**Hand-controlled flying spinner toy with lights**

**Who and why**
- For children from about eight, playing indoors. They hold the toy between finger and thumb, flick it, let go, and catch it again. There is no remote control.
- Our toy brand has it made under contract. It is a low-priced impulse buy, so cost decides between workable options.
- 200,000 a year.

**Size and look**
- At most 100 mm across and 50 mm high; at most 35 g in flight.
- A finger pad at least 30 mm across at top and bottom.
- Bright metallic blue body; coloured lights that draw rings in flight.

**Flight and charging**
- 8 minutes of flight on a charge, from a built-in 3.7 V rechargeable supply, drawing about 5 W.
- Recharges within an hour at 5 V from our standard USB-A to Micro-B lead (plug shell 6.85 x 1.8 mm, grip 10 x 5.6 mm).

**Handling and safety**
- Withstands a 50 N pinch on the pads and a 30 N knock on the side of the upper pad.
- Still spins freely with 30 N pressed 8 mm off the centre of the lower pad.
- Pads stay on under the 90 N pull of EN 71-1.
- Survives a 20 N sideways catch at the outer edge.
- A 10 mm fingertip must not reach driven blades, even pushing with 5 N.
- The cell cannot be reached without tools.
- Dry rooms only.

**Maker**
- A contract toy factory with its own toolroom, plastics moulding, painting, printing and assembly lines. Suppliers nearby do turned, pressed, cast, wire and sintered metal parts, rubber, foam, textiles, packaging, motors, cells and electronics.

**Design reasoning**

## What flight asks for

The 100 mm limit sets the lifting disc, and the disc sets the power. I expect about 31 g in the air, which is 0.30 N. A 77 mm propeller over a 32 mm body has about 3,850 mm² of free disc. The ideal hover power is then 0.30 N x 5.7 m/s = 1.7 W, so 5 W from the cell is feasible with a small motor and ordinary blades.

## One driven propeller and a cage that turns back

Something must take the propeller's reaction. Four small rotors could cancel it. Inside a 100 mm circle, with 4 mm round each for guard and clearance, they sweep about 3,500 mm², so they save no power. They also need four motors and a controller that keeps the toy level, which a low price does not allow.

I let the whole cage turn the other way. Its eight vanes are pitched opposite to the blades and add lift, and its spin steadies the toy like a gyroscope. Cell, board, motor and lamps all ride in the cage, so the spindle needs no slip ring.

The fingers need something that stands still. If each pad ran on its own bearing on the cage, a 50 N pinch would pass through the cage and its bearings. Instead, one spindle joins both caps, and the pinch runs from cap to cap. Cage and propeller turn on it with 0.5 mm of end float.

## Gearing, and why the motor stands 7.6 mm off centre

I estimate the hover at 2.4 mN m, with the propeller at 8,100 rpm in the air and the cage at 2,900 rpm the other way. The 8.5 x 20 mm coreless motor gives 0.95 mN m at 1.5 A. Direct drive would ask 2.5 times that, and the motor would block the spindle.

A 9-tooth pinion and a 29-tooth gear give 3.22:1:
- Torque available: 0.95 x 3.22 x 0.9 = 2.75 mN m, against 2.4 needed.
- Motor speed: 11,000 x 3.22 = 35,400 rpm, against 50,000 unloaded.

Module 0.4 puts the centres 7.6 mm apart. With module 0.3 they would be 5.7 mm apart, and the can would come within 1.45 mm of the axis, where the spindle's bush already needs 1.5 mm.

The pinion is acetal and the gear PA6, so unlike plastics rub. The contact ratio is 1.39, and slightly long gear teeth keep it above 1.1 if the centres open by 0.16 mm.

## Balancing the pod

The cell is 7.5 x 21 x 16 mm and stands on edge opposite the motor. The motor's moment is 4.83 g x 7.6 mm = 37 g mm, and the cell's is 5.5 g x 6.8 mm = 37 g mm. A small fin inside the rim offsets the charge socket and lamp strip.

At 2,900 rpm motor and cell each pull outward with about 3.4 N. The cell bears on a flat cheek. The motor's nose is pressed into a 4 mm collar and its tail lies in a cradle on the lid. The cell has about 0.6 mm to swell at the tightest place, where the spindle's tube stands beside it.

The cell's corners reach 14.5 mm from the axis, which sets the pod's bore radius at 15.1 mm at the mouth. Curved vents in the roof, 25 mm² in all, and six holes in the lid let the downwash cool the motor. Dry indoor use allows these openings.

## The spindle under a side knock

A 30 N knock on the upper cap acts 17.8 mm above the upper cage bush. That is 534 N mm, or 680 MPa in a 2 mm pin. Hardened 420 stainless, with a proof stress of roughly 1,300 MPa, carries it. A 1.5 mm pin would see 1,600 MPa and bend.

The pin is headed from wire. The closed cap is moulded round the 3.8 mm head; a 90 N pull puts 90 / 7.5 mm² = 12 MPa on the PP behind it. The spoked cap is pressed over a knurl whose 1.95 mm crests still pass the 2.04 mm bushes. I estimate that it holds 140 N.

Four flanged bronze bushes carry the cage and the propeller. The cage's two stand 18.5 mm apart between centres.

## Shell, guard and blades

At 200,000 a year each plastic piece earns an injection mould. Pod, vanes, guard rings and lower rim form one piece, which saves joining eight vanes. The vanes do not overlap in plan: at 21 mm radius they are 9.4 mm wide and spaced 16.5 mm. Four slides form the eight slots in the rim.

ABS takes the metallic coat without the pretreatment that PP needs. A band round the pod and a 1.2 mm web under each vane stiffen the roots.

The grille is a separate piece, because the propeller must go in from above. It has eight thin ribs and two rings, and stays open round the upper cap. The largest gap in the guard, above or below, is 8.7 mm. The blades clear the grille's screw bosses by about 2.1 mm and its rings by about 2.5 mm.

The propeller is PA6 with three blades, driven through two flats on the gear's spigot.

## Electrics that ride along

The board lies across the pod's mouth, with the Micro-B socket and slide switch at notches in the wall. An accelerometer reads the spin. Three keyed plugs connect cell, motor and lamps, and are pressed in from the open side before the lid closes. The lamp wires enter through a slot in the pod.

Three lamps, red, yellow and green, sit along one vane. At 48 turns a second each draws a ring, about 46, 60 and 73 mm across. These colours need only about 2 V, so they stay lit as the cell runs down; blue would need about 3 V and fade.

## Building it, and getting back in

1. Press in the bushes, and press the pinion on the motor.
2. Glue the lamp strip on, then load motor, pad, cell and board from below. Press the plugs in and screw on the lid.
3. Put a washer on the spindle, which already has its closed cap, and pass it up through the pod.
4. Add washer, gear with propeller, and washer.
5. Screw on the grille, and press the spoked cap home.

The closed cap hides the lid's three screws, so the spoked cap must be pulled off to reach the cell. That keeps children out, but it also makes a cell change a workshop job.

## Check against the brief

- **Size: met.** 90.7 mm over the rim pads, where 100 mm is allowed, and 45 mm high, where 50 mm is.
- **Flying mass, 35 g: met by estimate,** at about 31 g. My budget of 32.5 g includes 5.5 g for the lead's plugs and so left only 27 g; the spinner is about 4 g over that.
- **Finger pads: met.** 33 and 34 mm across, against at least 30 mm.
- **About 5 W: met by estimate.** The motor takes 1.3 A x 3.3 V = 4.3 W, which is 1.2 A from the cell at 3.7 V; lamps and controller add a little.
- **8 minutes: to be tested.** 200 mAh / 1.2 A = 10 minutes to empty; I count on 8.1.
- **Charge within an hour: to be tested.** About 45 minutes at roughly 0.3 A.
- **Charge lead: met.** The socket's 6.9 x 1.85 mm mouth takes the 6.85 x 1.8 mm Micro-B plug, and the 10 x 5.6 mm grip passes 3.2 mm below the inner guard ring.
- **50 N pinch: to be tested.** The knurl and the bore's end share it.
- **90 N pull: to be tested,** on aged caps, since PP relaxes.
- **30 N side knock: to be tested.** With the cage gripped, the spindle holds, at 680 MPa; the cap's stem is unproven.
- **30 N at 8 mm off centre: to be tested.** I estimate contact with the pod at 49 N there, but at only 21 N at the cap's very edge.
- **20 N catch: missed by estimate.** I estimate 20 MPa at the vane roots and 1.6 mm of travel for 10 N on the rim. Doubled, that is near ABS's yield, and 3.2 mm of travel brings the grille's screw bosses, 2.1 mm away, to the blades. The vanes and their webs must be thickened until a 20 N catch keeps the bosses off the blades and the roots well below yield. A gram more takes about 5% off the flight time, from 8.1 to 7.7 minutes, so it must be saved elsewhere.
- **Fingertip: missed under push.** The gaps stop a 10 mm fingertip, but I estimate that 2 to 3 N presses a ring onto the blades and 3 to 4 N yields the ribs. I traded stiffness for a light, open inlet, but a child's finger comes first: ribs and rings must be thickened and a third ring must narrow the gaps, at the same price in weight, until a 10 mm fingertip pushed in with 5 N stays off the turning blades, even where it bulges between the rings. Stiffness alone won't do, since a round 10 mm tip sinks about 2.5 mm into an 8.7 mm gap. The model below still has the thin grille and the soft vanes, and no mould may be cut until both are put right.
- **Cell behind tools: met.** Three screws hold the lid, even with the caps off.
- **Blue finish: met.** Vane shell, grille and lid are painted metallic blue.
- **Lights: to be tested.** Each lamp takes (3.7 - 2.0) V / 270 ohm = 6.3 mA, or 19 mA for the three, which the supply allows. How bright the rings look through the turning blades must be tried in a lit room.
- **Flick, let go and catch: to be tested.** The controller's code, which must start the motor on a flick and stop it after a catch, isn't shown here and has to be written first.
- **Low price: not costed.** Moulds, painting, bought parts and assembly must be priced before release.

Single toys are not trimmed, so a slight wobble remains.

design.py (build123d, millimetres) builds the pieces and their assembly, and ends with product, the parts list, where each made piece names the folder of its shop programs. Its other words: bodies: what moves as one, the first standing still; joins: how the copies of a body hold; joints: a tree, each at 0 in the pose drawn; after: joints that move first; holds_by: the pair that keeps a setting, or hand, or load; loose: taken away before the rest moves; couples: gears, screws, belts and cables; cables: drawn only; order: each copy with the way it comes from, and how far; show: about six seconds of the product at work; yearly: how many are made in a year; spec: the ratings, loads, sizes and flows of such a product; drives: what moves each axis; balances: it walks, flies, swims or balances. Part 1 of 2:

FILE: design.py
"""Flying spinner with lamps: a vaned cage and a geared propeller turn against each other on a spindle between two finger caps."""
from functools import cache
from math import acos, cos, degrees, hypot, pi, radians, sin, tan

from build123d import *


# Shells and caps have their origin on the spindle's axis at floor level. Angles count from +x.
WALL = 0.9
DRAFT, DEEP_DRAFT, RIB_DRAFT = 0.8, 1.2, 0.6  # the second for the pod's outside and the spokes
LEAD_IN = 0.3
PRESS = 0.1  # a moulded seat holds 0.05 either way, so it is this much under what it grips
BUSH_PRESS = 0.05  # a bush bears on its whole bore, and is shut in between its flange's seat and a washer
SEAT_RIBS, SEAT_RIB_W, SEAT_GAP = 6, 0.2, 0.05  # crush ribs in the propeller: count, half the width of the crest, and how far the bore stands clear

# Cage
CAGE_R = 45
SEAM_Z = 29.5
RIBS = 8  # grille ribs, vanes, rim slots and the cap's spokes
RIB_AT = 22.5  # the first rib; the vane under it carries the lamps
RIM_OUTSIDE = [(CAGE_R, SEAM_Z), (44.7, 25.5), (43.6, 21.9), (41.8, 20)]  # r, z
RIM_INSIDE = [(41.3, 20.9), (42.85, 22.35), (43.8, 25.6), (44, SEAM_Z)]
RIM_LIP_R = 41
SLOT_Z, SLOT_H, SLOT_ANGLE = 26.3, 0.9, 30
GUARD_RINGS = [(24, 15.4), (33.3, 17.3)]  # r, z
WIRE_D = 1.1  # the round section of the rings
VANE = [(14, 13.9, 9.6, 33), (21, 15, 9.4, 32), (27, 16, 8.4, 31), (34, 17.6, 6.6, 29), (44.5, 22.5, 3.4, 26)]  # radius, height of the trailing edge, width in plan, pitch
VANE_EDGE_Y = -2  # the trailing edge runs beside the radius
VANE_CAMBER, VANE_T, VANE_LAND = 0.04, 1, 0.9
NECK_R, NECK_W = 20, 5
BUTTRESS_Y, BUTTRESS_T, BUTTRESS = 0.5, 1.2, [(15.7, 7.5), (16.6, 7.5), (17.4, 11.5), (24, 15.2), (24, 17.3), (15.7, 16.1)]  # the web under each vane's neck: r, z
RIM_PAD_W, RIM_PAD_H, RIM_PAD_T = 4, 5, 0.3  # outside each screw boss
TRIM_AT, TRIM_ANGLE, TRIM_R, TRIM_W, TRIM_Z, TRIM_H = 191, 36, 41.7, 1.3, 20.7, 4.3  # a fin that brings the centre of mass of the cage, with all that it carries, onto the spindle

# Grille
GRILLE_TOP = 33.8
GRILLE_RIM_R, SEAM_BEVEL = 42.6, 0.4
RIB_LINE = [(24.9, 38.1), (33.7, 36.1), (43.3, 32.4)]  # r, z: inner ring, middle ring, rim
RIB_D = 1.3
INNER_RING = (1.2, 1.8)
RIM_SCREWS, RIM_SCREW_R, RIM_SCREW_AT, RIM_SEAT_Z = 4, 43, RIB_AT + 45, 31.6
LUG_W, LUG_H = 5, 1.5

# Screws
SCREW_D, SCREW_L, PILOT_D, CLEAR_D, HEAD_ROOM_D, BOSS_D = 1.4, 6, 1.1, 1.6, 3, 3.1

# Pod and lid
POD_R, POD_TOP, POD_WAIST_Z, POD_MOUTH_Z = 16.2, 26, 14, 5.4
POD_BORE_R = 15.1  # at the mouth
ROOF_T = 1
ROOF_Z = POD_TOP - ROOF_T
BAND_T, BAND_H = 0.5, 1.6  # the band at the vanes' roots
MOTOR_AT = 67.5  # what lies in the pod is laid out along this line, with the cell opposite the motor
POD_SCREW_R, POD_SCREWS_AT = 12.6, [MOTOR_AT + a for a in (-37, 37, 180)]
ROOF_BEAD_R, ROOF_BEAD_W, ROOF_BEAD_H, ROOF_BEAD_ANGLE = 7.4, 0.9, 0.5, 190
ROOF_PAD_D, ROOF_PAD_H, ROOF_PADS_AT = 3.6, 0.25, [MOTOR_AT + a for a in (-125, -80, 80, 125)]
TUBE_D, TUBE_Z = 4.6, 9
WIRE_SLOT_AT, WIRE_SLOT_W, WIRE_SLOT_Z = RIB_AT - 3, 2.2, 18
LID_Z, LID_SEAT_Z, LID_RIM_Z, LID_HUB_D, LID_PLAY = 3.9, 5.9, 6.3, 6.3, 0.1
LID_T, LID_CONE_R, LID_CONE_H = 1, 7, 0.5  # the floor thickens toward the hub
OUTLET_D, OUTLET_R, OUTLETS_AT = 2.5, 11.2, [MOTOR_AT + a for a in (-135, -105, -75, 75, 105, 135)]  # for the motor's cooling air
PORT_W, TAB_W, TAB_R = 9.8, 9.4, 15.5
SOCKET_AT, SWITCH_AT = 0, 135
PILOT_LAMP_AT, PILOT_LAMP_W = -30, 2  # the window of the charge lamp

# Caps
CAP_R, CAP_TOP, CAP_H, CAP_RIM, CAP_T = 17.2, 45, 5.5, 1.5, 1.6
CAP_RING, CAP_DISC_R, SPOKE_W, WINDOW_CORNER = (9.7, 11.2), 6, 1.3, 0.6
DIMPLE_D, DIMPLE_DEPTH = 2.2, 0.3  # in the middle of each cap
SPOKE_ROOT = 5.4  # the spokes' depth at the stem
FOOT_R, FOOT_H, FOOT_T = 16.5, 4, 1
RECESSES, RECESS_R, RECESS_DEPTH = 8, (11.4, 14.6), 1.1
DISH_R, DISH_DEPTH = 10, 0.3  # a hollow that centres the finger
STEM_D, FOOT_CONE_R, FOOT_CONE_TOP, FOOT_RIB_W = 4, 8, 3.3, 0.8

# Spindle and what lies on it, from the floor up
SPINDLE_D, SPINDLE_L, SPINDLE_Z = 2, 42, 1.5
SPINDLE_HEAD_D, SPINDLE_HEAD_H, SHANK_D, SHANK_L = 3.8, 0.7, 2.2, 3  # the end that is moulded into the closed cap
KNURL_D = 1.8  # before knurling; the crests rise to 1.95 and pass the bushes
BUSH_BORE, BUSH_D, BUSH_L, FLANGE_D, FLANGE_T = 2.04, 3, 1.6, 4, 0.4
SHIM_BORE, SHIM_T, END_FLOAT = 2.1, 0.2, 0.5  # the stack's lengths stray 0.3 together
FOOT_HUB_TOP = 5.7
LID_BUSH_Z = FOOT_HUB_TOP + SHIM_T + FLANGE_T
GEAR_Z = POD_TOP + 2 * FLANGE_T + SHIM_T
HUB_TOP = 36
STEM_Z = HUB_TOP + FLANGE_T + SHIM_T + END_FLOAT
KNURL_L = SPINDLE_Z + SPINDLE_L - STEM_Z - LEAD_IN

# Gears, 29 : 9. Long teeth keep the contact ratio at 1.39, and over 1.1 with the centres 0.16 too wide
MODULE, GEAR_TEETH, PINION_TEETH, SHIFT, BACKLASH = 0.4, 29, 9, 0.4, 0.1
GEAR_W, PINION_W, PINION_PRESS = 2.2, 2.8, 0.04
SPIGOT_D, SPIGOT_FLATS, SPIGOT_H, FREE_BORE = 4.8, 4, 2.8, 2.4
RATIO = GEAR_TEETH / PINION_TEETH
CENTRES = MODULE * (GEAR_TEETH + PINION_TEETH) / 2
GEAR_ADDENDUM, PINION_ADDENDUM, DEDENDUM = 1.1, 1, 1.4  # modules

# Propeller; its origin is the hub's underside
BLADES, BLADE_AT = 3, 21
HUB_D, HUB_Z, HUB_WAIST = 7, GEAR_Z + GEAR_W, 1.2
BLADE = [(2.6, 4.1, 3.6, 36), (8, 4.1, 6.6, 33), (15, 3.5, 9.8, 30), (22, 2.7, 10.6, 28), (30, 1.6, 9.2, 27), (38.5, 0.3, 6.6, 26)]  # radius, height, width in plan, pitch
BLADE_CAMBER, BLADE_T, BLADE_LAND, TIP_CORNER = 0.04, 1, 0.6, 1.5

# Motor, cell and boards
MOTOR_D, MOTOR_L, SHAFT_D, SHAFT_L = 8.5, 20, 1, 3.5
COLLAR_L, LIP_R, LIP_ANGLE = 4, 3.2, 220
VENT_R, VENT_W, VENTS = 6.2, 1.5, [(-115, 20), (-47, 36), (11, 36), (95, 20)]  # round the motor: start and sweep of each slot's middle line
CRADLE_ANGLE, CRADLE_TOP, BACK_STOP_PLAY = 110, 7.2, 0.15
MOTOR_Z = POD_TOP - MOTOR_L
CELL_T, CELL_L, CELL_H, CELL_CORNER, CELL_SWELL = 7.5, 21, 16, 1, 0.75
CELL_OFF = TUBE_D / 2 + CELL_SWELL + CELL_T / 2
CHEEK_W, CHEEK_Z = 12, 10.5
PAD_T, PAD_L, PAD_W, PAD_CORNER, PAD_SQUEEZE = 1, 18, 5, 1, 0.3
BOARD_R, BOARD_T = 14.6, 0.8
CELL_TOP = ROOF_Z - PAD_T + PAD_SQUEEZE
BOARD_TOP = CELL_TOP - CELL_H - PAD_T + PAD_SQUEEZE
BOARD_Z = BOARD_TOP - BOARD_T
NOTCH_W = 9.4

# Molex Pico-EZmate 78171 sockets on the lid's side of the board, with plugs that are pressed in from that side
PIN_PITCH, HEADER_SIDE, HEADER_BACK, HEADER_MOUTH, HEADER_H, HEADER_WALL = 1.2, 1.5, 2, 2.5, 1.5, 0.5
CELL_HEADER, MOTOR_HEADER, LAMP_HEADER = (-4.3, 7.6, 90), (2, 7.4, 0), (-5.2, -7.6, -90)  # x and y on the board, and the way that the wires leave
LEAD_NOTCH_Y = 11  # where the notches for the cell's and the lamps' wires end

STRIP_L, STRIP_W, STRIP_T = 22, 4, 0.8
STRIP_MIDDLE, STRIP_RISE, STRIP_PITCH = (29, 0.3, 19.45), 12.5, 32
STRIP_PADS = [(-9.6, -0.8), (-9.6, 0.8)]  # plus, minus
LAMPS_X = (-6, 1, 8)  # along the strip: red, yellow, green

# Socket, switch and lead
SOCKET_L, SOCKET_W, SOCKET_H, SOCKET_MOUTH_R = 5, 7.5, 2.5, 16.2  # USB Micro-B receptacle
SWITCH_R, SWITCH_SIZE, KNOB_W, KNOB_L, KNOB_TRAVEL = 13.45, (2.6, 6.7, 1.4), 1.3, 2.5, 1.5
PLUG_Z = BOARD_TOP + SOCKET_H / 2
PLUG_IN, PLUG_SHELL_L, PLUG_BODY, PLUG_TAIL = 3.5, 5.4, (16, 10, 5.6), 14
A_PLUG_AT, A_PLUG_TURN, A_PLUG_BODY, A_PLUG_TAIL = (117, -55), -8, (17, 15, 7.5), 5
LEAD_D = 2.6

UP = (Align.CENTER, Align.CENTER, Align.MIN)
DOWN = (Align.CENTER, Align.CENTER, Align.MAX)
SLOPE, DEEP_SLOPE, RIB_SLOPE = (tan(radians(a)) for a in (DRAFT, DEEP_DRAFT, RIB_DRAFT))
FLIP = Rot(180, 0, 0)


def polar(r, angle, z=0):
    return Vector(r * cos(radians(angle)), r * sin(radians(angle)), z)


POD_TURN = Rot(0, 0, MOTOR_AT)
MOTOR_XY = polar(CENTRES, MOTOR_AT)
MOTOR_PLACE = Pos(MOTOR_XY) * POD_TURN
POD_SCREW_XY = [polar(POD_SCREW_R, a) for a in POD_SCREWS_AT]
RIM_SCREW_XY = [polar(RIM_SCREW_R, RIM_SCREW_AT + k * 360 / RIM_SCREWS) for k in range(RIM_SCREWS)]
STRIP_PLACE = Rot(0, 0, RIB_AT) * Pos(STRIP_MIDDLE) * Rot(0, -STRIP_RISE, 0) * Rot(STRIP_PITCH, 0, 0)


def profile(*points):
    """A closed outline of (r, z) corners, to be revolved about z."""
    return Face(Wire.make_polygon([(r, 0, z) for r, z in points]))


def round_at(at, d0, z0, d1, z1):
    """A drafted round boss or hole at a point in plan."""
    return Pos(at.X, at.Y) * Solid.revolve(profile((0, z0), (d0 / 2, z0), (d1 / 2, z1), (0, z1)), 360, Axis.Z)


def camber_line(x, y, z, width, pitch, camber):
    """A blade's middle line at radius x from its low edge (y, z), as a function of the share of its width and a lift."""
    rise = abs(width) * tan(radians(pitch))
    return lambda s, lift=0: Vector(x, y + s * width, z + s * rise + 4 * camber * abs(width) * s * (1 - s) + lift)


def vane_lines():
    return [(camber_line(x, VANE_EDGE_Y, z, w, pitch, VANE_CAMBER), w) for x, z, w, pitch in VANE]


def blade_lines():
    """The blades rise clockwise, the vanes the other way."""
    return [(camber_line(x, w / 2, z - w / 2 * tan(radians(pitch)), -w, pitch, BLADE_CAMBER), w) for x, z, w, pitch in BLADE]


def foil(line, thick, land):
    """A cambered section with a blunt land at both edges."""
    top, under = ([line(0, k * land / 2), line(0.5, k * thick / 2), line(1, k * land / 2)] for k in (1, -1))
    return Face(Wire([Edge.make_three_point_arc(*top), Edge.make_line(top[2], under[2]), Edge.make_three_point_arc(*under[::-1]), Edge.make_line(under[0], top[0])]))


def under_foil(lines, margin, lift, floor):
    """The room under a vane's or blade's middle surface, a margin wider than it, with flanks that spread down to a floor."""
    wires = []
    for line, width in lines:
        low, high = line(-margin / width, lift), line(1 + margin / width, lift)
        way = 1 if high.Y > low.Y else -1
        feet = [Vector(p.X, p.Y + k * way * 0.08 * (p.Z - floor), floor) for p, k in ((high, 1), (low, -1))]
        corners = [high, *feet, low]
        wires.append(Wire([Edge.make_three_point_arc(low, line(0.5, lift), high), *(Edge.make_line(a, b) for a, b in zip(corners, corners[1:]))]))
    return Solid.make_loft(wires)


def neck_notch(margin=0, draft=0):
    """What is left out of a vane's leading edge beside the pod."""
    edge = VANE_EDGE_Y + NECK_W + margin
    with BuildPart() as notch:
        with BuildSketch(Plane.XY.offset(23)):
            Polygon((10, edge), (NECK_R - margin, edge), (NECK_R - margin, 5.8), (NECK_R + 2.5 - margin, 8.5), (NECK_R + 2.5 - margin, 14), (10, 14), align=None)
            fillet(vertices().filter_by(lambda v: v.X > 11 and v.Y < 7), 0.8)
        extrude(amount=-15, taper=draft)
    return notch.part


def rim_middle():
    """Points in the middle of the lower rim's wall, from its lip up to the seam."""
    return [((a[0] + b[0]) / 2, (a[1] + b[1]) / 2) for a, b in zip(RIM_OUTSIDE[::-1], RIM_INSIDE)]


def pod_bore(z):
    return POD_BORE_R - (z - POD_MOUTH_Z) * SLOPE


def rim_slots(reach):
    """The two slots in the rim on either side of +x, which one slide forms."""
    near, far = (CAGE_R * sin(radians(180 / RIBS + k * SLOT_ANGLE / 2)) for k in (-1, 1))
    with BuildPart() as slots:
        with BuildSketch(Plane.YZ.offset(32)):
            with Locations([(k * (near + far) / 2, SLOT_Z) for k in (-1, 1)]):
                Rectangle(far - near, SLOT_H)
        extrude(amount=reach - 32, taper=-DRAFT)
        Cylinder(RIM_SCREW_R, SEAM_Z, align=UP, mode=Mode.SUBTRACT)
    return slots.part


def wire_slot():
    """The way of the lamp wires into the pod, open at the roof."""
    with BuildPart() as slot:
        with BuildSketch(Plane.XY.offset(WIRE_SLOT_Z)):
            with Locations(Rot(0, 0, WIRE_SLOT_AT) * Pos(POD_R - 0.7, 0)):
                Rectangle(2.4, WIRE_SLOT_W)
        extrude(amount=POD_TOP + 1 - WIRE_SLOT_Z, taper=-2)
    return slot.part


def press_seat(d, depth, lead_in):
    """The room of a round seat with its lead-in, entered at z = 0."""
    return Solid.revolve(profile((0, 0), (d / 2 + lead_in, 0), (d / 2, lead_in), (d / 2, depth), (0, depth)), 360, Axis.Z)


def bush_seat(depth=BUSH_L + 0.1):
    return press_seat(BUSH_D - BUSH_PRESS, depth, 0.2)


def arc_rib(angle, *points):
    """A rib of an (r, z) section that runs through an angle, even about +x."""
    return Rot(0, 0, -angle / 2) * Solid.revolve(profile(*points), angle, Axis.Z)


def cheek(face_x, way):
    """A flat wall under the roof for one face of the cell, with a lead-in at its free edge. Its back lies toward way."""
    lean = (ROOF_Z - CHEEK_Z) * RIB_SLOPE
    with BuildPart() as wall:
        with BuildSketch(Plane.XZ):
            corners = [(0, ROOF_Z), (lean, CHEEK_Z + 1), (lean + LEAD_IN, CHEEK_Z), (lean + WALL, CHEEK_Z), (2 * lean + WALL, ROOF_Z)]
            add(Face(Wire.make_polygon([(face_x + way * x, z) for x, z in corners[::-way]])))
        extrude(amount=CHEEK_W, both=True)
        with BuildSketch(Plane.XY.offset(ROOF_Z)):
            with Locations((face_x, 0)):
                Rectangle(4, CHEEK_W)
        extrude(amount=CHEEK_Z - ROOF_Z, taper=DRAFT, mode=Mode.INTERSECT)
    return wall.part


def motor_vents():
    """Curved slots in the roof, round the motor's collar."""
    with BuildSketch() as vents:
        for start, sweep_angle in VENTS:
            with BuildLine(mode=Mode.PRIVATE) as middle:
                CenterArc((0, 0), VENT_R, start, sweep_angle)
            SlotArc(middle.edge(), VENT_W)
    return vents.sketch


@cache
def vane():
    """One vane along +x, with the gussets that tie it to the pod's band, the guard rings and the rim."""
    beneath, half = under_foil(vane_lines(), 0.35, 0.2, 10), WIRE_D / 2 + 0.03
    with BuildPart() as gussets:
        for r, z in GUARD_RINGS:
            revolve(profile((r - half, z - 0.2), (r + half, z - 0.2), (r + half + 9 * SLOPE, z + 9), (r - half - 9 * SLOPE, z + 9)), Axis.Z)
        revolve(profile((RIM_LIP_R - 0.1, 20.3), (CAGE_R, 20.3), (CAGE_R, 27), (RIM_LIP_R - 0.4, 27)), Axis.Z)
        foot = POD_WAIST_Z - BAND_H / 4
        revolve(profile((POD_R - 1, foot), (POD_R + BAND_T + 0.05, foot), (POD_R + BAND_T + 0.05 + 9 * SLOPE, foot + 9), (POD_R - 1, foot + 9)), Axis.Z)
        add(beneath, mode=Mode.INTERSECT)
        add(neck_notch(0.3, DRAFT), mode=Mode.SUBTRACT)
    with BuildPart() as part:
        loft([foil(line, VANE_T, VANE_LAND) for line, _ in vane_lines()])
        add(neck_notch(), mode=Mode.SUBTRACT)
        add(gussets.part)
        revolve(profile((POD_R - 0.6, 10), (RIM_LIP_R, 10), *rim_middle(), (POD_R - 0.6, SEAM_Z)), Axis.Z, mode=Mode.INTERSECT)
    return part.part


def buttress():
    """The web under the neck of the vane along +x."""
    with BuildPart() as web:
        with BuildSketch(Plane.XZ):
            Polygon(*BUTTRESS, align=None)
        extrude(amount=3, both=True)
        with BuildSketch(Plane.YZ):
            with Locations((BUTTRESS_Y, BUTTRESS[0][1])):
                Trapezoid(BUTTRESS_T, 10, 90 + RIB_DRAFT, align=(Align.CENTER, Align.MIN))
        extrude(amount=CAGE_R, mode=Mode.INTERSECT)
    return web.part


@cache
def make_vane_shell():
    with BuildPart() as shell:
        # Pod, with a band round its waist
        band_low, band_top = POD_WAIST_Z - BAND_H / 2, POD_WAIST_Z + BAND_H / 2
        with BuildSketch(Plane.XZ) as pod:
            Polygon((0, POD_TOP), (0, ROOF_Z), (pod_bore(ROOF_Z), ROOF_Z), (POD_BORE_R, POD_MOUTH_Z), (POD_R - (band_low - POD_MOUTH_Z) * DEEP_SLOPE, POD_MOUTH_Z),
                    (POD_R, band_low), (POD_R + BAND_T, band_low + LEAD_IN), (POD_R + BAND_T, band_top - LEAD_IN), (POD_R, band_top), (POD_R - (POD_TOP - band_top) * DEEP_SLOPE, POD_TOP), align=None)
            fillet(pod.vertices().group_by(Axis.Y)[-1].sort_by(Axis.X)[-1], 0.8)
            fillet(pod.vertices().filter_by(lambda v: abs(v.Y - ROOF_Z) < 0.01 and v.X > 1), 0.3)
            chamfer(pod.vertices().group_by(Axis.Y)[0].sort_by(Axis.X)[0], LEAD_IN)
        revolve(axis=Axis.Z)
        # On the roof: a bead round the gear, round pads, and the lip that the motor's face stops against
        inner, outer = ROOF_BEAD_R - ROOF_BEAD_W / 2, ROOF_BEAD_R + ROOF_BEAD_W / 2
        add(Rot(0, 0, MOTOR_AT + 180) * arc_rib(ROOF_BEAD_ANGLE, (inner, POD_TOP), (outer, POD_TOP), (outer - 0.15, POD_TOP + ROOF_BEAD_H), (inner + 0.15, POD_TOP + ROOF_BEAD_H)))
        add([round_at(polar(POD_SCREW_R, a), ROOF_PAD_D, POD_TOP, ROOF_PAD_D - 0.2, POD_TOP + ROOF_PAD_H) for a in ROOF_PADS_AT + POD_SCREWS_AT])
        collar_z, collar_r = POD_TOP - COLLAR_L, MOTOR_D / 2 + WALL
        add(MOTOR_PLACE * arc_rib(LIP_ANGLE, (LIP_R, POD_TOP), (collar_r + 0.1, POD_TOP), (collar_r - 0.2, POD_TOP + WALL), (LIP_R + 0.1, POD_TOP + WALL)))
        # Under the roof: the tube that keeps cell and wires off the spindle, the motor's collar and its web, and screw bosses tied to the wall
        add(round_at(Vector(), TUBE_D, TUBE_Z, TUBE_D + 2 * (ROOF_Z - TUBE_Z) * RIB_SLOPE, ROOF_Z))
        add(round_at(MOTOR_XY, 2 * collar_r, collar_z, 2 * collar_r + 0.1, ROOF_Z))
        with BuildSketch(Plane.XY.offset(ROOF_Z)):
            with Locations(POD_TURN * Pos(TUBE_D / 2, 0)):
                Rectangle(2, 3.4)
        extrude(amount=collar_z - ROOF_Z, taper=DRAFT)
        add([round_at(at, BOSS_D, BOARD_TOP, BOSS_D + 2 * (ROOF_Z - BOARD_TOP) * RIB_SLOPE, ROOF_Z) for at in POD_SCREW_XY])
        with BuildSketch(Plane.XY.offset(ROOF_Z)):
            with Locations([Rot(0, 0, a) * Pos(POD_BORE_R - 0.8, 0) for a in POD_SCREWS_AT]):
                Rectangle(2.2, 1.6)
        extrude(amount=BOARD_TOP - ROOF_Z, taper=RIB_DRAFT)
        # The cell lies on the outer cheek, where the spin presses it, and has room to swell toward the inner one, which screens it from the motor
        add([POD_TURN * cheek(-CELL_OFF - CELL_T / 2, -1), POD_TURN * cheek(-TUBE_D / 2 - 0.05, 1)])
        # The motor's nose is pressed into the collar. The downwash enters by the vents, runs down the bare can and leaves by the lid and the notches in the wall
        seat_d = MOTOR_D - PRESS
        add(round_at(MOTOR_XY, seat_d + 2 * COLLAR_L * RIB_SLOPE, collar_z, seat_d, POD_TOP), mode=Mode.SUBTRACT)
        add(round_at(MOTOR_XY, seat_d + 2 * LEAD_IN, collar_z, seat_d, collar_z + LEAD_IN), mode=Mode.SUBTRACT)
        with BuildSketch(Plane.XY.offset(ROOF_Z - 0.5)):
            with Locations(MOTOR_PLACE):
                add(motor_vents())
        extrude(amount=ROOF_T + 1, mode=Mode.SUBTRACT)
        # Seats and holes
        add(Pos(0, 0, POD_TOP) * FLIP * bush_seat(), mode=Mode.SUBTRACT)
        mouth = FREE_BORE / 2 + (ROOF_Z - 1 - TUBE_Z) * SLOPE
        revolve(profile((0, TUBE_Z), (mouth + 0.2, TUBE_Z), (mouth, TUBE_Z + LEAD_IN), (FREE_BORE / 2, ROOF_Z - 1), (FREE_BORE / 2, POD_TOP), (0, POD_TOP)), Axis.Z, mode=Mode.SUBTRACT)
        pilot_end = LID_SEAT_Z + SCREW_L + 1
        for at in POD_SCREW_XY:
            add(round_at(at, PILOT_D + 0.07, BOARD_TOP, PILOT_D - 0.07, pilot_end), mode=Mode.SUBTRACT)
            add(round_at(at, 1.5, pilot_end + 1.5, 1.8, POD_TOP + ROOF_PAD_H), mode=Mode.SUBTRACT)
        add(wire_slot(), mode=Mode.SUBTRACT)
        # Notches for the socket, the switch and the charge lamp
        for angle, width, height in ((SOCKET_AT, PORT_W, SOCKET_H), (SWITCH_AT, PORT_W, SWITCH_SIZE[2]), (PILOT_LAMP_AT, PILOT_LAMP_W, 1)):
            with BuildSketch(Plane.XY.offset(POD_MOUTH_Z)):
                with Locations(Rot(0, 0, angle) * Pos(POD_R - 0.7, 0)):
                    Rectangle(4, width + 0.1)
            extrude(amount=BOARD_TOP + height + 0.3 - POD_MOUTH_Z, taper=DRAFT, mode=Mode.SUBTRACT)
        # Rim
        with BuildSketch(Plane.XZ):
            with BuildLine():
                Spline(*RIM_OUTSIDE)
                Polyline(RIM_OUTSIDE[-1], (RIM_LIP_R, RIM_OUTSIDE[-1][1]), (RIM_LIP_R, RIM_INSIDE[0][1]), RIM_INSIDE[0])
                Spline(*RIM_INSIDE)
                Line(RIM_INSIDE[-1], RIM_OUTSIDE[0])
            make_face()
        revolve(axis=Axis.Z)
        # Slots in the rim
        with PolarLocations(0, RIBS // 2, RIB_AT):
            add(rim_slots(CAGE_R + 1), mode=Mode.SUBTRACT)
        # Screw bosses in the rim
        inside_rim = Solid.revolve(profile((RIM_LIP_R - 1, 20.6), *[(r, max(z, 20.6)) for r, z in rim_middle()], (RIM_LIP_R - 1, SEAM_Z)), 360, Axis.Z)
        add([round_at(at, BOSS_D + 0.2, 20, BOSS_D - 0.1, SEAM_Z + 1) & inside_rim for at in RIM_SCREW_XY])
        add([round_at(at, PILOT_D - 0.07, RIM_SEAT_Z - SCREW_L - 0.6, PILOT_D + 0.07, SEAM_Z) for at in RIM_SCREW_XY], mode=Mode.SUBTRACT)
        # Pads outside the bosses
        with BuildSketch(Plane.XY.offset(SEAM_Z)):
            with PolarLocations(CAGE_R + RIM_PAD_T - 0.6, RIM_SCREWS, RIM_SCREW_AT):
                RectangleRounded(1.2, RIM_PAD_W, 0.4)
        extrude(amount=-RIM_PAD_H, taper=3)
        # Balancing fin on the rim's lip
        with BuildSketch(Plane.XY.offset(TRIM_Z)):
            with BuildLine(mode=Mode.PRIVATE) as middle:
                CenterArc((0, 0), TRIM_R, TRIM_AT - TRIM_ANGLE / 2, TRIM_ANGLE)
            SlotArc(middle.edge(), TRIM_W)
        extrude(amount=TRIM_H, taper=DEEP_DRAFT)
        # Guard rings and vanes
        for r, z in GUARD_RINGS:
            with Locations((0, 0, z)):
                Torus(r, WIRE_D / 2)
        with PolarLocations(0, RIBS, RIB_AT):
            add(vane())
            add(buttress())
        # Flat seat of the lamp strip
        seat = Solid.extrude(STRIP_PLACE * Face.make_rect(STRIP_L, STRIP_W - 0.4), (0, 0, -3))
        add(seat - Rot(0, 0, RIB_AT) * under_foil(vane_lines(), 1, -0.15, 9))
    return shell.part


@cache
def make_grille():
    (inner_r, inner_z), (middle_r, middle_z), _ = RIB_LINE
    with BuildPart() as rib:
        with BuildLine(Plane.XZ) as path:
            ThreePointArc(*RIB_LINE)
        with BuildSketch(Plane(path.line @ 0, x_dir=(0, 1, 0), z_dir=path.line % 0)):
            Circle(RIB_D / 2)
        sweep(path=path.line)
    with BuildPart() as grille:
        # Rim, inner ring and middle ring
        with BuildSketch(Plane.XZ):
            with BuildLine():
                ThreePointArc((CAGE_R, SEAM_Z + SEAM_BEVEL), (44.6, 32), (43.4, GRILLE_TOP))
                Polyline((43.4, GRILLE_TOP), (GRILLE_RIM_R, GRILLE_TOP), (GRILLE_RIM_R, GRILLE_TOP - 0.8))
                ThreePointArc((GRILLE_RIM_R, GRILLE_TOP - 0.8), (43.65, 31.6), RIM_INSIDE[-1])
                Polyline(RIM_INSIDE[-1], (CAGE_R - SEAM_BEVEL, SEAM_Z), (CAGE_R, SEAM_Z + SEAM_BEVEL))
            make_face()
            fillet(vertices().group_by(Axis.Y)[-1], 0.3)
            with Locations((inner_r, inner_z)):
                RectangleRounded(*INNER_RING, 0.5)
            with Locations((middle_r, middle_z)):
                Circle(WIRE_D / 2)
        revolve(axis=Axis.Z)
        with PolarLocations(0, RIBS, RIB_AT):
            add(rib.part)
        # Screw bosses, with seats that are open to the outside
        inside_rim = Solid.revolve(profile((RIM_LIP_R - 2, SEAM_Z), (44.5, SEAM_Z), (44.1, 31.8), (43, GRILLE_TOP - 0.1), (RIM_LIP_R - 2, GRILLE_TOP - 0.1)), 360, Axis.Z)
        add([round_at(at, HEAD_ROOM_D + 1.7, SEAM_Z, HEAD_ROOM_D + 1.8, GRILLE_TOP) & inside_rim for at in RIM_SCREW_XY])
        with BuildSketch(Plane.XY.offset(RIM_SEAT_Z)):
            with PolarLocations(RIM_SCREW_R + 2, RIM_SCREWS, RIM_SCREW_AT):
                SlotCenterToCenter(4, HEAD_ROOM_D)
        extrude(amount=5, taper=-1, mode=Mode.SUBTRACT)
        with Locations((0, 0, SEAM_Z)):
            with PolarLocations(RIM_SCREW_R, RIM_SCREWS, RIM_SCREW_AT):
                Cylinder(CLEAR_D / 2, 3, align=UP, mode=Mode.SUBTRACT)
        # Lugs that centre the grille in the lower rim
        r = RIM_INSIDE[-1][0] - 0.15
        lug = Solid.revolve(profile((r - 0.7, SEAM_Z - LUG_H), (r - LEAD_IN, SEAM_Z - LUG_H), (r, SEAM_Z - LUG_H + 0.6), (r, SEAM_Z), (r + 0.5, SEAM_Z), (r + 0.3, 32), (r - 1.15, 33.3), (r - 1, SEAM_Z - LUG_H + 0.4)), degrees(LUG_W / r), Axis.Z)
        with PolarLocations(0, RIBS - RIM_SCREWS, RIB_AT - degrees(LUG_W / r) / 2):
            add(lug)
    return grille.part


@cache
def make_lid():
    """Closes the pod and carries the lower bush. Only its three bosses touch the board, so that the socket's legs and solder stand clear."""
    r, floor, hub_top = POD_BORE_R - LID_PLAY, LID_Z + LID_T, LID_BUSH_Z + BUSH_L
    with BuildPart() as lid:
        revolve(profile((FLANGE_D / 2 + 0.4, LID_Z), (r - 0.3, LID_Z), (r, POD_MOUTH_Z), (r, LID_RIM_Z - LEAD_IN), (r - LEAD_IN, LID_RIM_Z), (r - WALL, LID_RIM_Z), (r - WALL - 0.2, floor), (LID_CONE_R, floor),
                        (LID_HUB_D / 2 + 0.05, floor + LID_CONE_H), (LID_HUB_D / 2, hub_top), (0, hub_top), (0, LID_BUSH_Z), (FLANGE_D / 2 + 0.25, LID_BUSH_Z)), Axis.Z)
        add(Pos(0, 0, LID_BUSH_Z) * bush_seat(BUSH_L), mode=Mode.SUBTRACT)
        # Tabs that clock it in the pod's notches
        with Locations([Rot(0, 0, a) * Pos(r + 0.2, 0, POD_MOUTH_Z) for a in (SOCKET_AT, SWITCH_AT)]):
            Box(2.2, TAB_W + 0.2, LID_RIM_Z - POD_MOUTH_Z, align=UP)
        Cylinder(POD_R - 0.2, 2 * hub_top, mode=Mode.INTERSECT)
        # Screw bosses
        inside = round_at(Vector(), 2 * r - 0.8, LID_Z, 2 * r - 0.9, BOARD_Z)
        add([round_at(at, HEAD_ROOM_D + 1.8, floor - 0.3, HEAD_ROOM_D + 1.7, BOARD_Z) & inside for at in POD_SCREW_XY])
        with Locations([Pos(at.X, at.Y, LID_Z) * FLIP for at in POD_SCREW_XY]):
            CounterBoreHole(CLEAR_D / 2, HEAD_ROOM_D / 2, LID_SEAT_Z - LID_Z, 4)
        # A back stop keeps the motor in its collar, and a cradle carries its tail against the spin
        add(round_at(MOTOR_XY, 2, floor - 0.3, 1.8, MOTOR_Z - BACK_STOP_PLAY))
        tail = MOTOR_D / 2
        add(MOTOR_PLACE * arc_rib(CRADLE_ANGLE, (tail, floor - 0.3), (tail + WALL + 0.1, floor - 0.3), (tail + WALL, CRADLE_TOP), (tail + LEAD_IN, CRADLE_TOP), (tail, CRADLE_TOP - LEAD_IN)))
        # Outlets for the cooling air
        with BuildSketch(Plane.XY.offset(LID_Z)):
            with Locations([polar(OUTLET_R, a) for a in OUTLETS_AT]):
                Circle(OUTLET_D / 2)
        extrude(amount=LID_T, mode=Mode.SUBTRACT)
    return lid.part


@cache
def make_spoked_cap():
    """Its blind bore is pressed over the spindle's knurl until the spindle bottoms in it."""
    low, under, end = CAP_TOP - CAP_H, CAP_TOP - CAP_T, CAP_R - CAP_RIM + 0.5
    with BuildPart() as spoke:
        with BuildSketch(Plane.XZ):
            Polygon((STEM_D / 2 - 0.3, CAP_TOP - SPOKE_ROOT), (end, under), (end, CAP_TOP), (STEM_D / 2 - 0.3, CAP_TOP), align=None)
        extrude(amount=SPOKE_W, both=True)
        with BuildSketch(Plane.YZ):
            with Locations((0, CAP_TOP)):
                Trapezoid(SPOKE_W, SPOKE_ROOT, 90 - DEEP_DRAFT, rotation=180, align=(Align.CENTER, Align.MIN))
        extrude(amount=CAP_R, mode=Mode.INTERSECT)
    with BuildPart() as cap:
        # Rim and stem
        with BuildSketch(Plane.XZ) as section:
            Polygon((CAP_R, low), (CAP_R - 0.1, CAP_TOP), (CAP_R - CAP_RIM - 0.2, CAP_TOP), (CAP_R - CAP_RIM + 0.3, low), align=None)
            fillet(section.vertices().group_by(Axis.Y)[-1].sort_by(Axis.X)[-1], 0.6)
            Polygon((0, STEM_Z), (STEM_D / 2, STEM_Z), (STEM_D / 2 + 0.15, under - 0.5), (STEM_D / 2 + 0.65, under), (0, under), align=None)
        revolve(axis=Axis.Z)
        # Face with two rings of round-cornered windows
        with BuildSketch(mode=Mode.PRIVATE) as windows:
            for outer, inner in ((CAP_R - CAP_RIM - 0.25, CAP_RING[1]), (CAP_RING[0], CAP_DISC_R)):
                Circle(outer)
                Circle(inner, mode=Mode.SUBTRACT)
            with PolarLocations(CAP_R / 2, RIBS, RIB_AT):
                Rectangle(CAP_R, SPOKE_W + 0.04, mode=Mode.SUBTRACT)
            fillet(windows.vertices(), WINDOW_CORNER)
        with BuildSketch(Plane.XY.offset(under)):
            Circle(end)
            add(windows.sketch, mode=Mode.SUBTRACT)
        extrude(amount=CAP_T)
        with PolarLocations(0, RIBS, RIB_AT):
            add(spoke.part)
        add(round_at(Vector(), DIMPLE_D - 2 * DIMPLE_DEPTH, CAP_TOP - DIMPLE_DEPTH, DIMPLE_D, CAP_TOP), mode=Mode.SUBTRACT)
        add(Pos(0, 0, STEM_Z) * press_seat(KNURL_D - PRESS, KNURL_L + LEAD_IN, LEAD_IN), mode=Mode.SUBTRACT)
    return cap.part


@cache
def make_closed_cap():
    """Moulded round the spindle's head. A cone and ribs carry a pinch that is off centre, and the rim stands 1.4 clear of the pod."""
    step, ring = FOOT_T + RECESS_DEPTH, RECESS_R[0] - 0.6
    with BuildPart() as rib:
        with BuildSketch(Plane.XZ):
            Polygon((STEM_D / 2, FOOT_T), (FOOT_R - 0.8, FOOT_T), (FOOT_R - 0.8, step + 0.2), (FOOT_CONE_R, FOOT_CONE_TOP - 0.2), (STEM_D / 2, FOOT_CONE_TOP), align=None)
        extrude(amount=FOOT_RIB_W / 2, both=True)
    with BuildPart() as cap:
        with BuildSketch(Plane.XZ) as section:
            Polygon((0, DISH_DEPTH + DIMPLE_DEPTH), (DIMPLE_D / 2 - DIMPLE_DEPTH, DISH_DEPTH + DIMPLE_DEPTH), (DIMPLE_D / 2, DISH_DEPTH), (DISH_R, 0), (FOOT_R - 0.1, 0),
                    (FOOT_R, FOOT_H), (FOOT_R - FOOT_T + 0.1, FOOT_H), (FOOT_R - FOOT_T - 0.1, step), (ring, step), (ring - 0.9, FOOT_T), (FOOT_CONE_R, FOOT_T + 0.1),
                    (SPINDLE_HEAD_D / 2 + FOOT_T, FOOT_CONE_TOP - 0.1), (STEM_D / 2 + 0.05, FOOT_CONE_TOP + 0.1), (STEM_D / 2 - 0.1, FOOT_HUB_TOP), (0, FOOT_HUB_TOP), align=None)
            fillet(section.vertices().group_by(Axis.Y)[0].sort_by(Axis.X)[-1], 0.8)
        revolve(axis=Axis.Z)
        # Ribs from the hub
        with PolarLocations(0, RECESSES):
            add(rib.part)
        with BuildSketch() as recesses:
            Circle(RECESS_R[1])
            Circle(RECESS_R[0], mode=Mode.SUBTRACT)
            with PolarLocations(sum(RECESS_R) / 2, RECESSES):
                Rectangle(5, 1.2, mode=Mode.SUBTRACT)
            fillet(recesses.vertices(), 0.6)
        extrude(amount=RECESS_DEPTH, mode=Mode.SUBTRACT)
        add(Pos(0, 0, SPINDLE_Z) * make_spindle(), mode=Mode.SUBTRACT)
    return cap.part


def spindle_outline(stock=0):
    """Head, shank, journal and knurled end as (r, z), with stock on the journal."""
    head, shank, journal, end, step = SPINDLE_HEAD_D / 2, SHANK_D / 2, SPINDLE_D / 2 + stock, KNURL_D / 2, SPINDLE_L - KNURL_L
    return [(0, 0), (head - 0.2, 0), (head, 0.2), (head, SPINDLE_HEAD_H), (shank + 0.2, SPINDLE_HEAD_H), (shank, SPINDLE_HEAD_H + 0.2), (shank, SHANK_L), (journal, SHANK_L + 0.2),
            (journal, step - LEAD_IN), (end, step), (end, SPINDLE_L - LEAD_IN), (end - 0.2, SPINDLE_L), (0, SPINDLE_L)]


@cache
def make_spindle():
    """Carries both caps, so that the fingers' pinch passes by the cage and the propeller. Its head holds the closed cap, and a diamond knurl the spoked one."""
    with BuildPart() as spindle:
        revolve(profile(*spindle_outline()), Axis.Z)
    return spindle.part


def double_d(less=0):
    """The section by which the gear drives the propeller."""
    with BuildSketch() as section:
        Circle((SPIGOT_D - less) / 2)
        Rectangle(SPIGOT_D + 1, SPIGOT_FLATS - less, mode=Mode.INTERSECT)
    return section.sketch


@cache
def make_propeller():
    tip, height = BLADE[-1][0], HUB_TOP - HUB_Z
    with BuildPart() as blade:
        loft([foil(line, BLADE_T, BLADE_LAND) for line, _ in blade_lines()])
        with BuildSketch(Plane.XY.offset(-5)) as corners:
            Polygon((0, -12), (tip - 1.4, -12), (tip - 1.4, -3.9), (tip - 0.1, -2.7), (tip - 0.1, 2.7), (tip - 1.4, 3.9), (tip - 1.4, 12), (0, 12), align=None)
            fillet(corners.vertices().group_by(Axis.X)[-1], TIP_CORNER)
        extrude(amount=15, mode=Mode.INTERSECT)
    with BuildPart() as propeller:
        revolve(profile((0, 0), (HUB_D / 2, 0), (HUB_D / 2 + 0.05, HUB_WAIST), (HUB_D / 2 - 0.02, height - 0.5), (HUB_D / 2 - 0.5, height), (0, height)), Axis.Z)
        with PolarLocations(0, BLADES):
            add(blade.part)
        # The gear's socket, with crush ribs
        extrude(double_d(-2 * SEAT_GAP), SPIGOT_H + 0.2, dir=(0, 0, 1), mode=Mode.SUBTRACT)
        chamfer(propeller.faces().filter_by(Plane.XY).filter_by(lambda f: abs(f.center().Z) < 0.01)[0].inner_wires()[0].edges(), LEAD_IN)
        with BuildSketch(Plane.XY.offset(2 * LEAD_IN)):
            with PolarLocations(SPIGOT_D / 2, SEAT_RIBS):
                Rectangle(1, 2 * SEAT_RIB_W)
            add(double_d(PRESS), mode=Mode.SUBTRACT)
        extrude(amount=SPIGOT_H + 0.2 - 2 * LEAD_IN)
        Cylinder(FREE_BORE / 2, height, align=UP, mode=Mode.SUBTRACT)
        add(Pos(0, 0, height) * FLIP * bush_seat(), mode=Mode.SUBTRACT)
    return propeller.part


def teeth(count, shift, addendum, thinned):
    """Involute teeth of 20 degrees, the first on +x."""
    pitch_r, angle = MODULE * count / 2, radians(20)
    base, root, tip = pitch_r * cos(angle), pitch_r - MODULE * (DEDENDUM - shift), pitch_r + MODULE * (addendum + shift)
    involute = lambda a: tan(a) - a
    thick = MODULE * (pi / 2 + 2 * shift * tan(angle)) - thinned
    half = lambda r: degrees(thick / 2 / pitch_r + involute(angle) - involute(acos(min(base / r, 1))))
    start, step = max(base, root), 360 / count
    radii = [start, start + 0.4 * (tip - start), tip]
    with BuildSketch() as wheel:
        with BuildLine():
            for k in range(count):
                for side in (-1, 1):
                    ThreePointArc(*[polar(r, k * step + side * half(r)) for r in radii])
                    if start > root:
                        Line(*[polar(r, k * step + side * half(start)) for r in (root, start)])
                ThreePointArc(*[polar(tip, k * step + side * half(tip)) for side in (-1, 0, 1)])
                ThreePointArc(*[polar(root, k * step + a) for a in (half(start), step / 2, step - half(start))])
        make_face()
    return wheel.sketch


@cache
def make_gear():
    """Its flatted spigot is pressed into the propeller's hub."""
    with BuildPart() as gear:
        extrude(teeth(GEAR_TEETH, -SHIFT, GEAR_ADDENDUM, BACKLASH), GEAR_W, dir=(0, 0, 1))
        extrude(double_d(), GEAR_W + SPIGOT_H, dir=(0, 0, 1))
        chamfer(gear.edges().group_by(Axis.Z)[-1], 0.2)
        Cylinder(FREE_BORE / 2, GEAR_W + SPIGOT_H, align=UP, mode=Mode.SUBTRACT)
        add(bush_seat(), mode=Mode.SUBTRACT)
    return gear.part


@cache
def make_pinion():
    """Pressed on the motor's shaft until the ram meets the shaft's end."""
    with BuildPart() as pinion:
        extrude(teeth(PINION_TEETH, SHIFT, PINION_ADDENDUM, 0), PINION_W, dir=(0, 0, 1))
        add(press_seat(SHAFT_D - PINION_PRESS, PINION_W, 0.2), mode=Mode.SUBTRACT)
    return pinion.part


@cache
def make_main_board():
    """The motor lies toward +x. Notched to pass the motor, the spindle and two leads, with a tab under the socket and under the switch."""
    with BuildPart() as board:
        with BuildSketch() as outline:
            Circle(BOARD_R)
            with Locations([Rot(0, 0, a - MOTOR_AT) * Pos(TAB_R - 2, 0) for a in (SOCKET_AT, SWITCH_AT)]):
                Rectangle(4, TAB_W)
            add(board_notch(), mode=Mode.SUBTRACT)
            for (x, _, way), wires in ((CELL_HEADER, 3), (LAMP_HEADER, 2)):
                with Locations(Pos(x, 0) * Rot(0, 0, way) * Pos(LEAD_NOTCH_Y + 3, 0)):
                    RectangleRounded(6, wires * PIN_PITCH + 0.4, 0.8, mode=Mode.SUBTRACT)
            fillet(outline.vertices().filter_by(lambda v: hypot(v.X, v.Y) > BOARD_R - 0.1), 0.5)
            with Locations([polar(POD_SCREW_R, a - MOTOR_AT) for a in POD_SCREWS_AT]):
                Circle(CLEAR_D / 2, mode=Mode.SUBTRACT)
        extrude(amount=BOARD_T)
    return board.part


def board_notch():
    r = LID_HUB_D / 2 + 0.35
    with BuildSketch() as notch:
        with BuildLine():
            Polyline((0, r), (CENTRES - 2, NOTCH_W / 2), (BOARD_R + 1, NOTCH_W / 2), (BOARD_R + 1, -NOTCH_W / 2), (CENTRES - 2, -NOTCH_W / 2), (0, -r))
            ThreePointArc((0, -r), (-r, 0), (0, r))
        make_face()
    return notch.sketch


def make_lamp_strip():
    with BuildPart() as strip:
        with BuildSketch():
            RectangleRounded(STRIP_L, STRIP_W, 0.8)
        extrude(amount=STRIP_T)
    return strip.part


def make_cell_pad():
    """Foam tape. The cell is squeezed between two, one under the roof and one on the roof's side of the board."""
    with BuildPart() as pad:
        with BuildSketch():
            RectangleRounded(PAD_W, PAD_L, PAD_CORNER)
        extrude(amount=PAD_T)
    return pad.part


# Bought parts


def make_bush():
    """The flange stands on z = 0, the body goes down."""
    with BuildPart() as bush:
        revolve(profile((BUSH_BORE / 2, FLANGE_T), (FLANGE_D / 2, FLANGE_T), (FLANGE_D / 2, 0), (BUSH_D / 2, 0), (BUSH_D / 2, 0.2 - BUSH_L), (BUSH_D / 2 - 0.2, -BUSH_L), (BUSH_BORE / 2, -BUSH_L)), Axis.Z)
    return bush.part


def make_shim():
    with BuildPart() as shim:
        Cylinder(FLANGE_D / 2, SHIM_T, align=UP)
        Hole(SHIM_BORE / 2)
    return shim.part


def make_screw():
    with BuildPart() as screw:
        revolve(profile((0, -SCREW_L), (0.15, -SCREW_L), (SCREW_D / 2, 1.1 - SCREW_L), (SCREW_D / 2, 0), (1.35, 0), (1.35, 0.65), (0.95, 1.15), (0, 1.15)), Axis.Z)
        with BuildSketch(Plane.XY.offset(0.55)):
            Rectangle(1.5, 0.35)
            Rectangle(0.35, 1.5)
        extrude(amount=1, mode=Mode.SUBTRACT)
    return screw.part


def make_motor_can():
    """The front face is z = 0."""
    with BuildPart() as can:
        Cylinder(MOTOR_D / 2, MOTOR_L, align=DOWN)
        chamfer(can.edges().filter_by(GeomType.CIRCLE), LEAD_IN)
        Cylinder(SHAFT_D / 2 + 0.02, MOTOR_L - 3, align=DOWN, mode=Mode.SUBTRACT)
    return can.part


def make_motor_shaft():
    with BuildPart() as shaft:
        with Locations((0, 0, SHAFT_L)):
            Cylinder(SHAFT_D / 2, SHAFT_L + MOTOR_L - 3.05, align=DOWN)
        chamfer(shaft.edges().sort_by(Axis.Z)[-1], 0.1)
    return shaft.part


def make_cell():
    """It stands on edge; the top is z = 0."""
    with BuildPart() as cell:
        Box(CELL_T, CELL_L, CELL_H, align=DOWN)
        fillet(cell.edges().filter_by(Axis.Z), CELL_CORNER)
        fillet(cell.faces().filter_by(Plane.XY).edges(), 0.7)
    return cell.part


def lead_plug_outline(ways, less=0):
    """A lead's plug in plan, with its wires toward +x. The shoulders take a pull on the wires, and the cut corner keys it."""
    side, back = (ways - 1) * PIN_PITCH / 2 + HEADER_SIDE - HEADER_WALL - less, HEADER_WALL - HEADER_BACK + less
    neck, shoulder = side - 0.4, HEADER_MOUTH - 1 - less
    with BuildSketch() as outline:
        Polygon((back, -side), (shoulder, -side), (shoulder, -neck), (HEADER_MOUTH, -neck), (HEADER_MOUTH, neck), (shoulder, neck), (shoulder, side), (back + 0.6, side), (back, side - 0.6), align=None)
    return outline.sketch


def header(ways):
    """A lead's socket; it stands on z = 0."""
    with BuildPart() as socket:
        with Locations((-HEADER_BACK, 0, 0)):
            Box(HEADER_BACK + HEADER_MOUTH, (ways - 1) * PIN_PITCH + 2 * HEADER_SIDE, HEADER_H, align=(Align.MIN, Align.CENTER, Align.MIN))
        with BuildSketch(Plane.XY.offset(LEAD_IN)):
            add(lead_plug_outline(ways, 0.01))
        extrude(amount=HEADER_H, mode=Mode.SUBTRACT)
    return socket.part


def lead_plug(ways):
    with BuildPart() as plug:
        with BuildSketch(Plane.XY.offset(LEAD_IN)):
            add(lead_plug_outline(ways))
        extrude(amount=HEADER_H + 0.05 - LEAD_IN)
    return plug.part


def make_cell_socket():
    return header(3)


def make_cell_plug():
    return lead_plug(3)


def make_lead_socket():
    return header(2)


def make_lead_plug():
    return lead_plug(2)


def make_lamp():
    """An LED of size 0805; it stands on z = 0."""
    with BuildPart() as lamp:
        Box(2, 1.25, 0.35, align=UP)
        Box(1.4, 1.25, 0.8, align=UP)
    return lamp.part


def micro_b(grow):
    """The section of a USB Micro-B plug, 6.85 x 1.8, across x."""
    w, h = 6.85 / 2 + grow, 1.8 / 2 + grow
    return Face(Wire.make_polygon([(0, -w, -h), (0, w, -h), (0, w, 0.2), (0, w - 0.7, h), (0, 0.7 - w, h), (0, -w, 0.2)]))


def make_socket():
    """The mouth is x = 0."""
    with BuildPart() as socket:
        Box(SOCKET_L, SOCKET_W, SOCKET_H, align=(Align.MAX, Align.CENTER, Align.CENTER))
        fillet(socket.edges().filter_by(Axis.X), 0.4)
        extrude(micro_b(0.025), PLUG_IN, dir=(-1, 0, 0), mode=Mode.SUBTRACT)
        with Locations((-0.8, 0, 0)):
            Box(PLUG_IN, 5, 0.6, align=(Align.MAX, Align.CENTER, Align.CENTER))
    return socket.part


def make_switch_body():
    with BuildPart() as body:
        Box(*SWITCH_SIZE, align=UP)
        with Locations((0.5, 0, 0.25)):
            Box(SWITCH_SIZE[0] - 1, KNOB_W + KNOB_TRAVEL, 0.9, align=UP, mode=Mode.SUBTRACT)
    return body.part


def make_switch_knob():
    with BuildPart() as knob:
        with Locations((1.05 - SWITCH_SIZE[0] / 2, 0, 0.28)):
            Box(SWITCH_SIZE[0] - 1.05 + KNOB_L, KNOB_W, 0.84, align=(Align.MIN, Align.CENTER, Align.MIN))
    return knob.part


def overmould(size, tail, tail_d):
    """A plug's grip from x = 0 along +x, with its bend relief."""
    with BuildPart() as grip:
        Box(*size, align=(Align.MIN, Align.CENTER, Align.CENTER))
        fillet(grip.edges().filter_by(Axis.X), 1.6)
        fillet(grip.faces().sort_by(Axis.X)[-1].edges(), 1)
        with Locations(Pos(size[0], 0, 0) * Rot(0, 90, 0)):
            Cone(tail_d / 2, tail_d / 2 - 0.4, tail, align=UP)
    return grip.part


def make_micro_plug():
    """The tip is x = 0."""
    with BuildPart() as plug:
        extrude(micro_b(0), PLUG_SHELL_L, dir=(1, 0, 0))
        Box(PLUG_IN, 5.2, 0.8, align=(Align.MIN, Align.CENTER, Align.CENTER), mode=Mode.SUBTRACT)
        with Locations((PLUG_SHELL_L, 0, 0)):
            add(overmould(PLUG_BODY, PLUG_TAIL, 4))
    return plug.part


def make_a_plug():
    return overmould(A_PLUG_BODY, A_PLUG_TAIL, 5.4)

def make_a_shell():
    """USB-A plug shell, 12 x 4.5 x 12."""
    with BuildPart() as shell:
        Box(12, 12, 4.5, align=(Align.MAX, Align.CENTER, Align.CENTER))
        fillet(shell.edges().filter_by(Axis.X), 0.5)
        with Locations((-12, 0, 0.95)):
            Box(9, 11.2, 1.9, align=(Align.MIN, Align.CENTER, Align.CENTER), mode=Mode.SUBTRACT)
        with Locations([(-6, y, 2) for y in (-3, 3)]):
            Box(2, 2.4, 1, mode=Mode.SUBTRACT)
    return shell.part


PINION_AT = MOTOR_AT + 180 + 180 / PINION_TEETH + (MOTOR_AT - BLADE_AT) * RATIO
CELL_PLACE = POD_TURN * Pos(-CELL_OFF, 0, CELL_TOP)
CELL_LEAD, MOTOR_LEAD, LAMP_LEAD = (POD_TURN * Pos(x, y, BOARD_Z) * Rot(0, 0, way) * FLIP for x, y, way in (CELL_HEADER, MOTOR_HEADER, LAMP_HEADER))
SWITCH_PLACE = Rot(0, 0, SWITCH_AT) * Pos(SWITCH_R, 0, BOARD_TOP)
PLUG_PLACE = Rot(0, 0, SOCKET_AT) * Pos(SOCKET_MOUTH_R - PLUG_IN, 0, PLUG_Z)
A_PLUG_PLACE = Pos(*A_PLUG_AT, A_PLUG_BODY[2] / 2) * Rot(0, 0, A_PLUG_TURN + 180) * Pos(-A_PLUG_BODY[0], 0, 0)

if __name__ == "__main__":
    bush, shim, screw, pad, lead_socket, plug = make_bush(), make_shim(), make_screw(), make_cell_pad(), make_lead_socket(), make_lead_plug()
    assembly = Compound(children=[
        Location() * make_closed_cap(),  # Closed cap-1
        Pos(0, 0, SPINDLE_Z) * make_spindle(),  # Spindle-1
        Location() * make_spoked_cap(),  # Spoked cap-1
        *[Pos(0, 0, z) * shim for z in (FOOT_HUB_TOP, POD_TOP + FLANGE_T, HUB_TOP + FLANGE_T)],  # Thrust washer
        Location() * make_vane_shell(),  # Vane shell-1
        Location() * make_grille(),  # Grille-1
        Location() * make_lid(),  # Pod lid-1
        *[place * bush for place in (Pos(0, 0, LID_BUSH_Z) * FLIP, Pos(0, 0, POD_TOP), Pos(0, 0, GEAR_Z) * FLIP, Pos(0, 0, HUB_TOP))],  # Bush
        *[Pos(at.X, at.Y, RIM_SEAT_Z) * screw for at in RIM_SCREW_XY],  # Screw
        *[Pos(at.X, at.Y, LID_SEAT_Z) * FLIP * screw for at in POD_SCREW_XY],  # Screw
        Pos(0, 0, HUB_Z) * Rot(0, 0, BLADE_AT) * make_propeller(),  # Propeller-1
        Pos(0, 0, GEAR_Z) * Rot(0, 0, BLADE_AT) * make_gear(),  # Gear-1
        Pos(polar(CENTRES, MOTOR_AT, POD_TOP + SHAFT_L - PINION_W)) * Rot(0, 0, PINION_AT) * make_pinion(),  # Pinion-1
        Pos(polar(CENTRES, MOTOR_AT, POD_TOP)) * make_motor_can(),  # Motor can-1
        Pos(polar(CENTRES, MOTOR_AT, POD_TOP)) * make_motor_shaft(),  # Motor shaft-1
        CELL_PLACE * make_cell(),  # Cell-1
        *[CELL_PLACE * Pos(0, 0, z) * pad for z in (-PAD_SQUEEZE, PAD_SQUEEZE - CELL_H - PAD_T)],  # Cell pad
        POD_TURN * Pos(0, 0, BOARD_Z) * make_main_board(),  # Main board-1
        CELL_LEAD * make_cell_socket(),  # Cell socket-1
        CELL_LEAD * make_cell_plug(),  # Cell plug-1
        *[place * lead_socket for place in (MOTOR_LEAD, LAMP_LEAD)],  # Lead socket
        *[place * plug for place in (MOTOR_LEAD, LAMP_LEAD)],  # Lead plug
        STRIP_PLACE * make_lamp_strip(),  # Lamp strip-1
        STRIP_PLACE * Pos(LAMPS_X[0], 0, STRIP_T) * make_lamp(),  # Red lamp-1
        STRIP_PLACE * Pos(LAMPS_X[1], 0, STRIP_T) * make_lamp(),  # Yellow lamp-1
        STRIP_PLACE * Pos(LAMPS_X[2], 0, STRIP_T) * make_lamp(),  # Green lamp-1
        Rot(0, 0, SOCKET_AT) * Pos(SOCKET_MOUTH_R, 0, PLUG_Z) * make_socket(),  # Charge socket-1
        SWITCH_PLACE * make_switch_body(),  # Switch-1
        SWITCH_PLACE * Pos(0, KNOB_TRAVEL / 2, 0) * make_switch_knob(),  # Switch knob-1
        PLUG_PLACE * make_micro_plug(),  # Micro-B plug-1
        A_PLUG_PLACE * make_a_plug(),  # USB-A plug-1
        A_PLUG_PLACE * make_a_shell(),  # USB-A shell-1
    ])


def point(place, *xyz):
    return list((place * Pos(*xyz)).position)


def wire(d, colour, *stations):
    """A wire in the cage, through (point, direction) stations."""
    return {"d": d, "finish": f"{colour} plastic", "through": [["cage", list(at), list(way)] for at, way in stations]}


def in_pod(*stations):
    """Stations given with the motor toward +x."""
    return [(point(POD_TURN, *at), point(POD_TURN, *way)) for at, way in stations]


def into_plug(place, pin):
    """The station where a wire enters its plug, so many pitches from the middle."""
    return point(place, HEADER_MOUTH, pin * PIN_PITCH, HEADER_H / 2 + 0.1), point(Location((0, 0, 0), place.orientation), -1, 0, 0)


def cell_wire(pin, d, colour):
    """From the cell's end down through the board's notch; its bow is the slack for plugging it in."""
    x = CELL_HEADER[0] + pin * PIN_PITCH
    return wire(d, colour, *in_pod(((x - 1, CELL_L / 2, CELL_TOP - 1.5), (0, 1, 0)), ((x - 0.6, 13, CELL_TOP - 4.2), (0.3, 0, -1)), ((x + 1.2, 13.1, 15), (0, 0, -1)), ((x, 12.7, BOARD_TOP + 0.9), (0, 0, -1))), into_plug(CELL_LEAD, pin))


def motor_wire(pin, colour):
    """From the motor's tail, between the lid and the board."""
    x = CENTRES - 0.3 - pin * PIN_PITCH
    return wire(0.6, colour, *in_pod(((x, 1.6, MOTOR_Z), (0, 1, -0.9)), ((x, 4.6, MOTOR_Z - 0.5), (0, 1, 0.2))), into_plug(MOTOR_LEAD, pin))


def lamp_wire(strip_pad, pin, colour):
    """Through the slot in the pod's wall, over the charge socket and down through the board's notch."""
    turn, x = Rot(0, 0, WIRE_SLOT_AT), LAMP_HEADER[0] - pin * PIN_PITCH
    return wire(0.5, colour, (point(STRIP_PLACE, *strip_pad, STRIP_T + 0.25), point(turn, -1, -0.1, 0.25)), (point(turn, POD_R - 0.8, 0.7 * pin, WIRE_SLOT_Z + 1.2 + pin), point(turn, -1, -0.4, 0.1)),
                *in_pod(((3, -12.6, 21 + 2 * pin), (-1, 0, 0)), ((x + 0.3, -12.6, 16), (-0.2, 0, -1)), ((x, -12.4, BOARD_TOP + 0.6), (0, 0, -1))), into_plug(LAMP_LEAD, pin))


BLUE = "#0a55c8 metallic paint"
MOTOR = "coreless motor 8520, 3.7 V, 50000 rpm, 1.5 A"
SWITCH = "slide switch SPDT MSK-12C02, 2.5 mm knob"
A_PLUG = "USB-A plug of the charge lead, 5 V"
RIM_SCREW_COPIES = [f"Screw-{k + 1}" for k in range(RIM_SCREWS)]
POD_SCREW_COPIES = [f"Screw-{k + 1 + RIM_SCREWS}" for k in range(len(POD_SCREWS_AT))]
LEAD_SOCKETS, LEAD_PLUGS = ([f"Cell {part}-1", f"Lead {part}-1", f"Lead {part}-2"] for part in ("socket", "plug"))
LAMPS = ["Red lamp-1", "Yellow lamp-1", "Green lamp-1"]
Z = [0, 0, 1]

product = {
    "name": "Flying spinner with LEDs",
    "yearly": 200000,
    "pieces": {
        "Vane shell": {"folder": "vane_shell", "material": "ABS", "finish": BLUE},
        "Grille": {"folder": "grille", "material": "ABS", "finish": BLUE},
        "Pod lid": {"folder": "pod_lid", "material": "ABS", "finish": BLUE},
        "Spoked cap": {"folder": "spoked_cap", "material": "PP", "finish": "black plastic"},
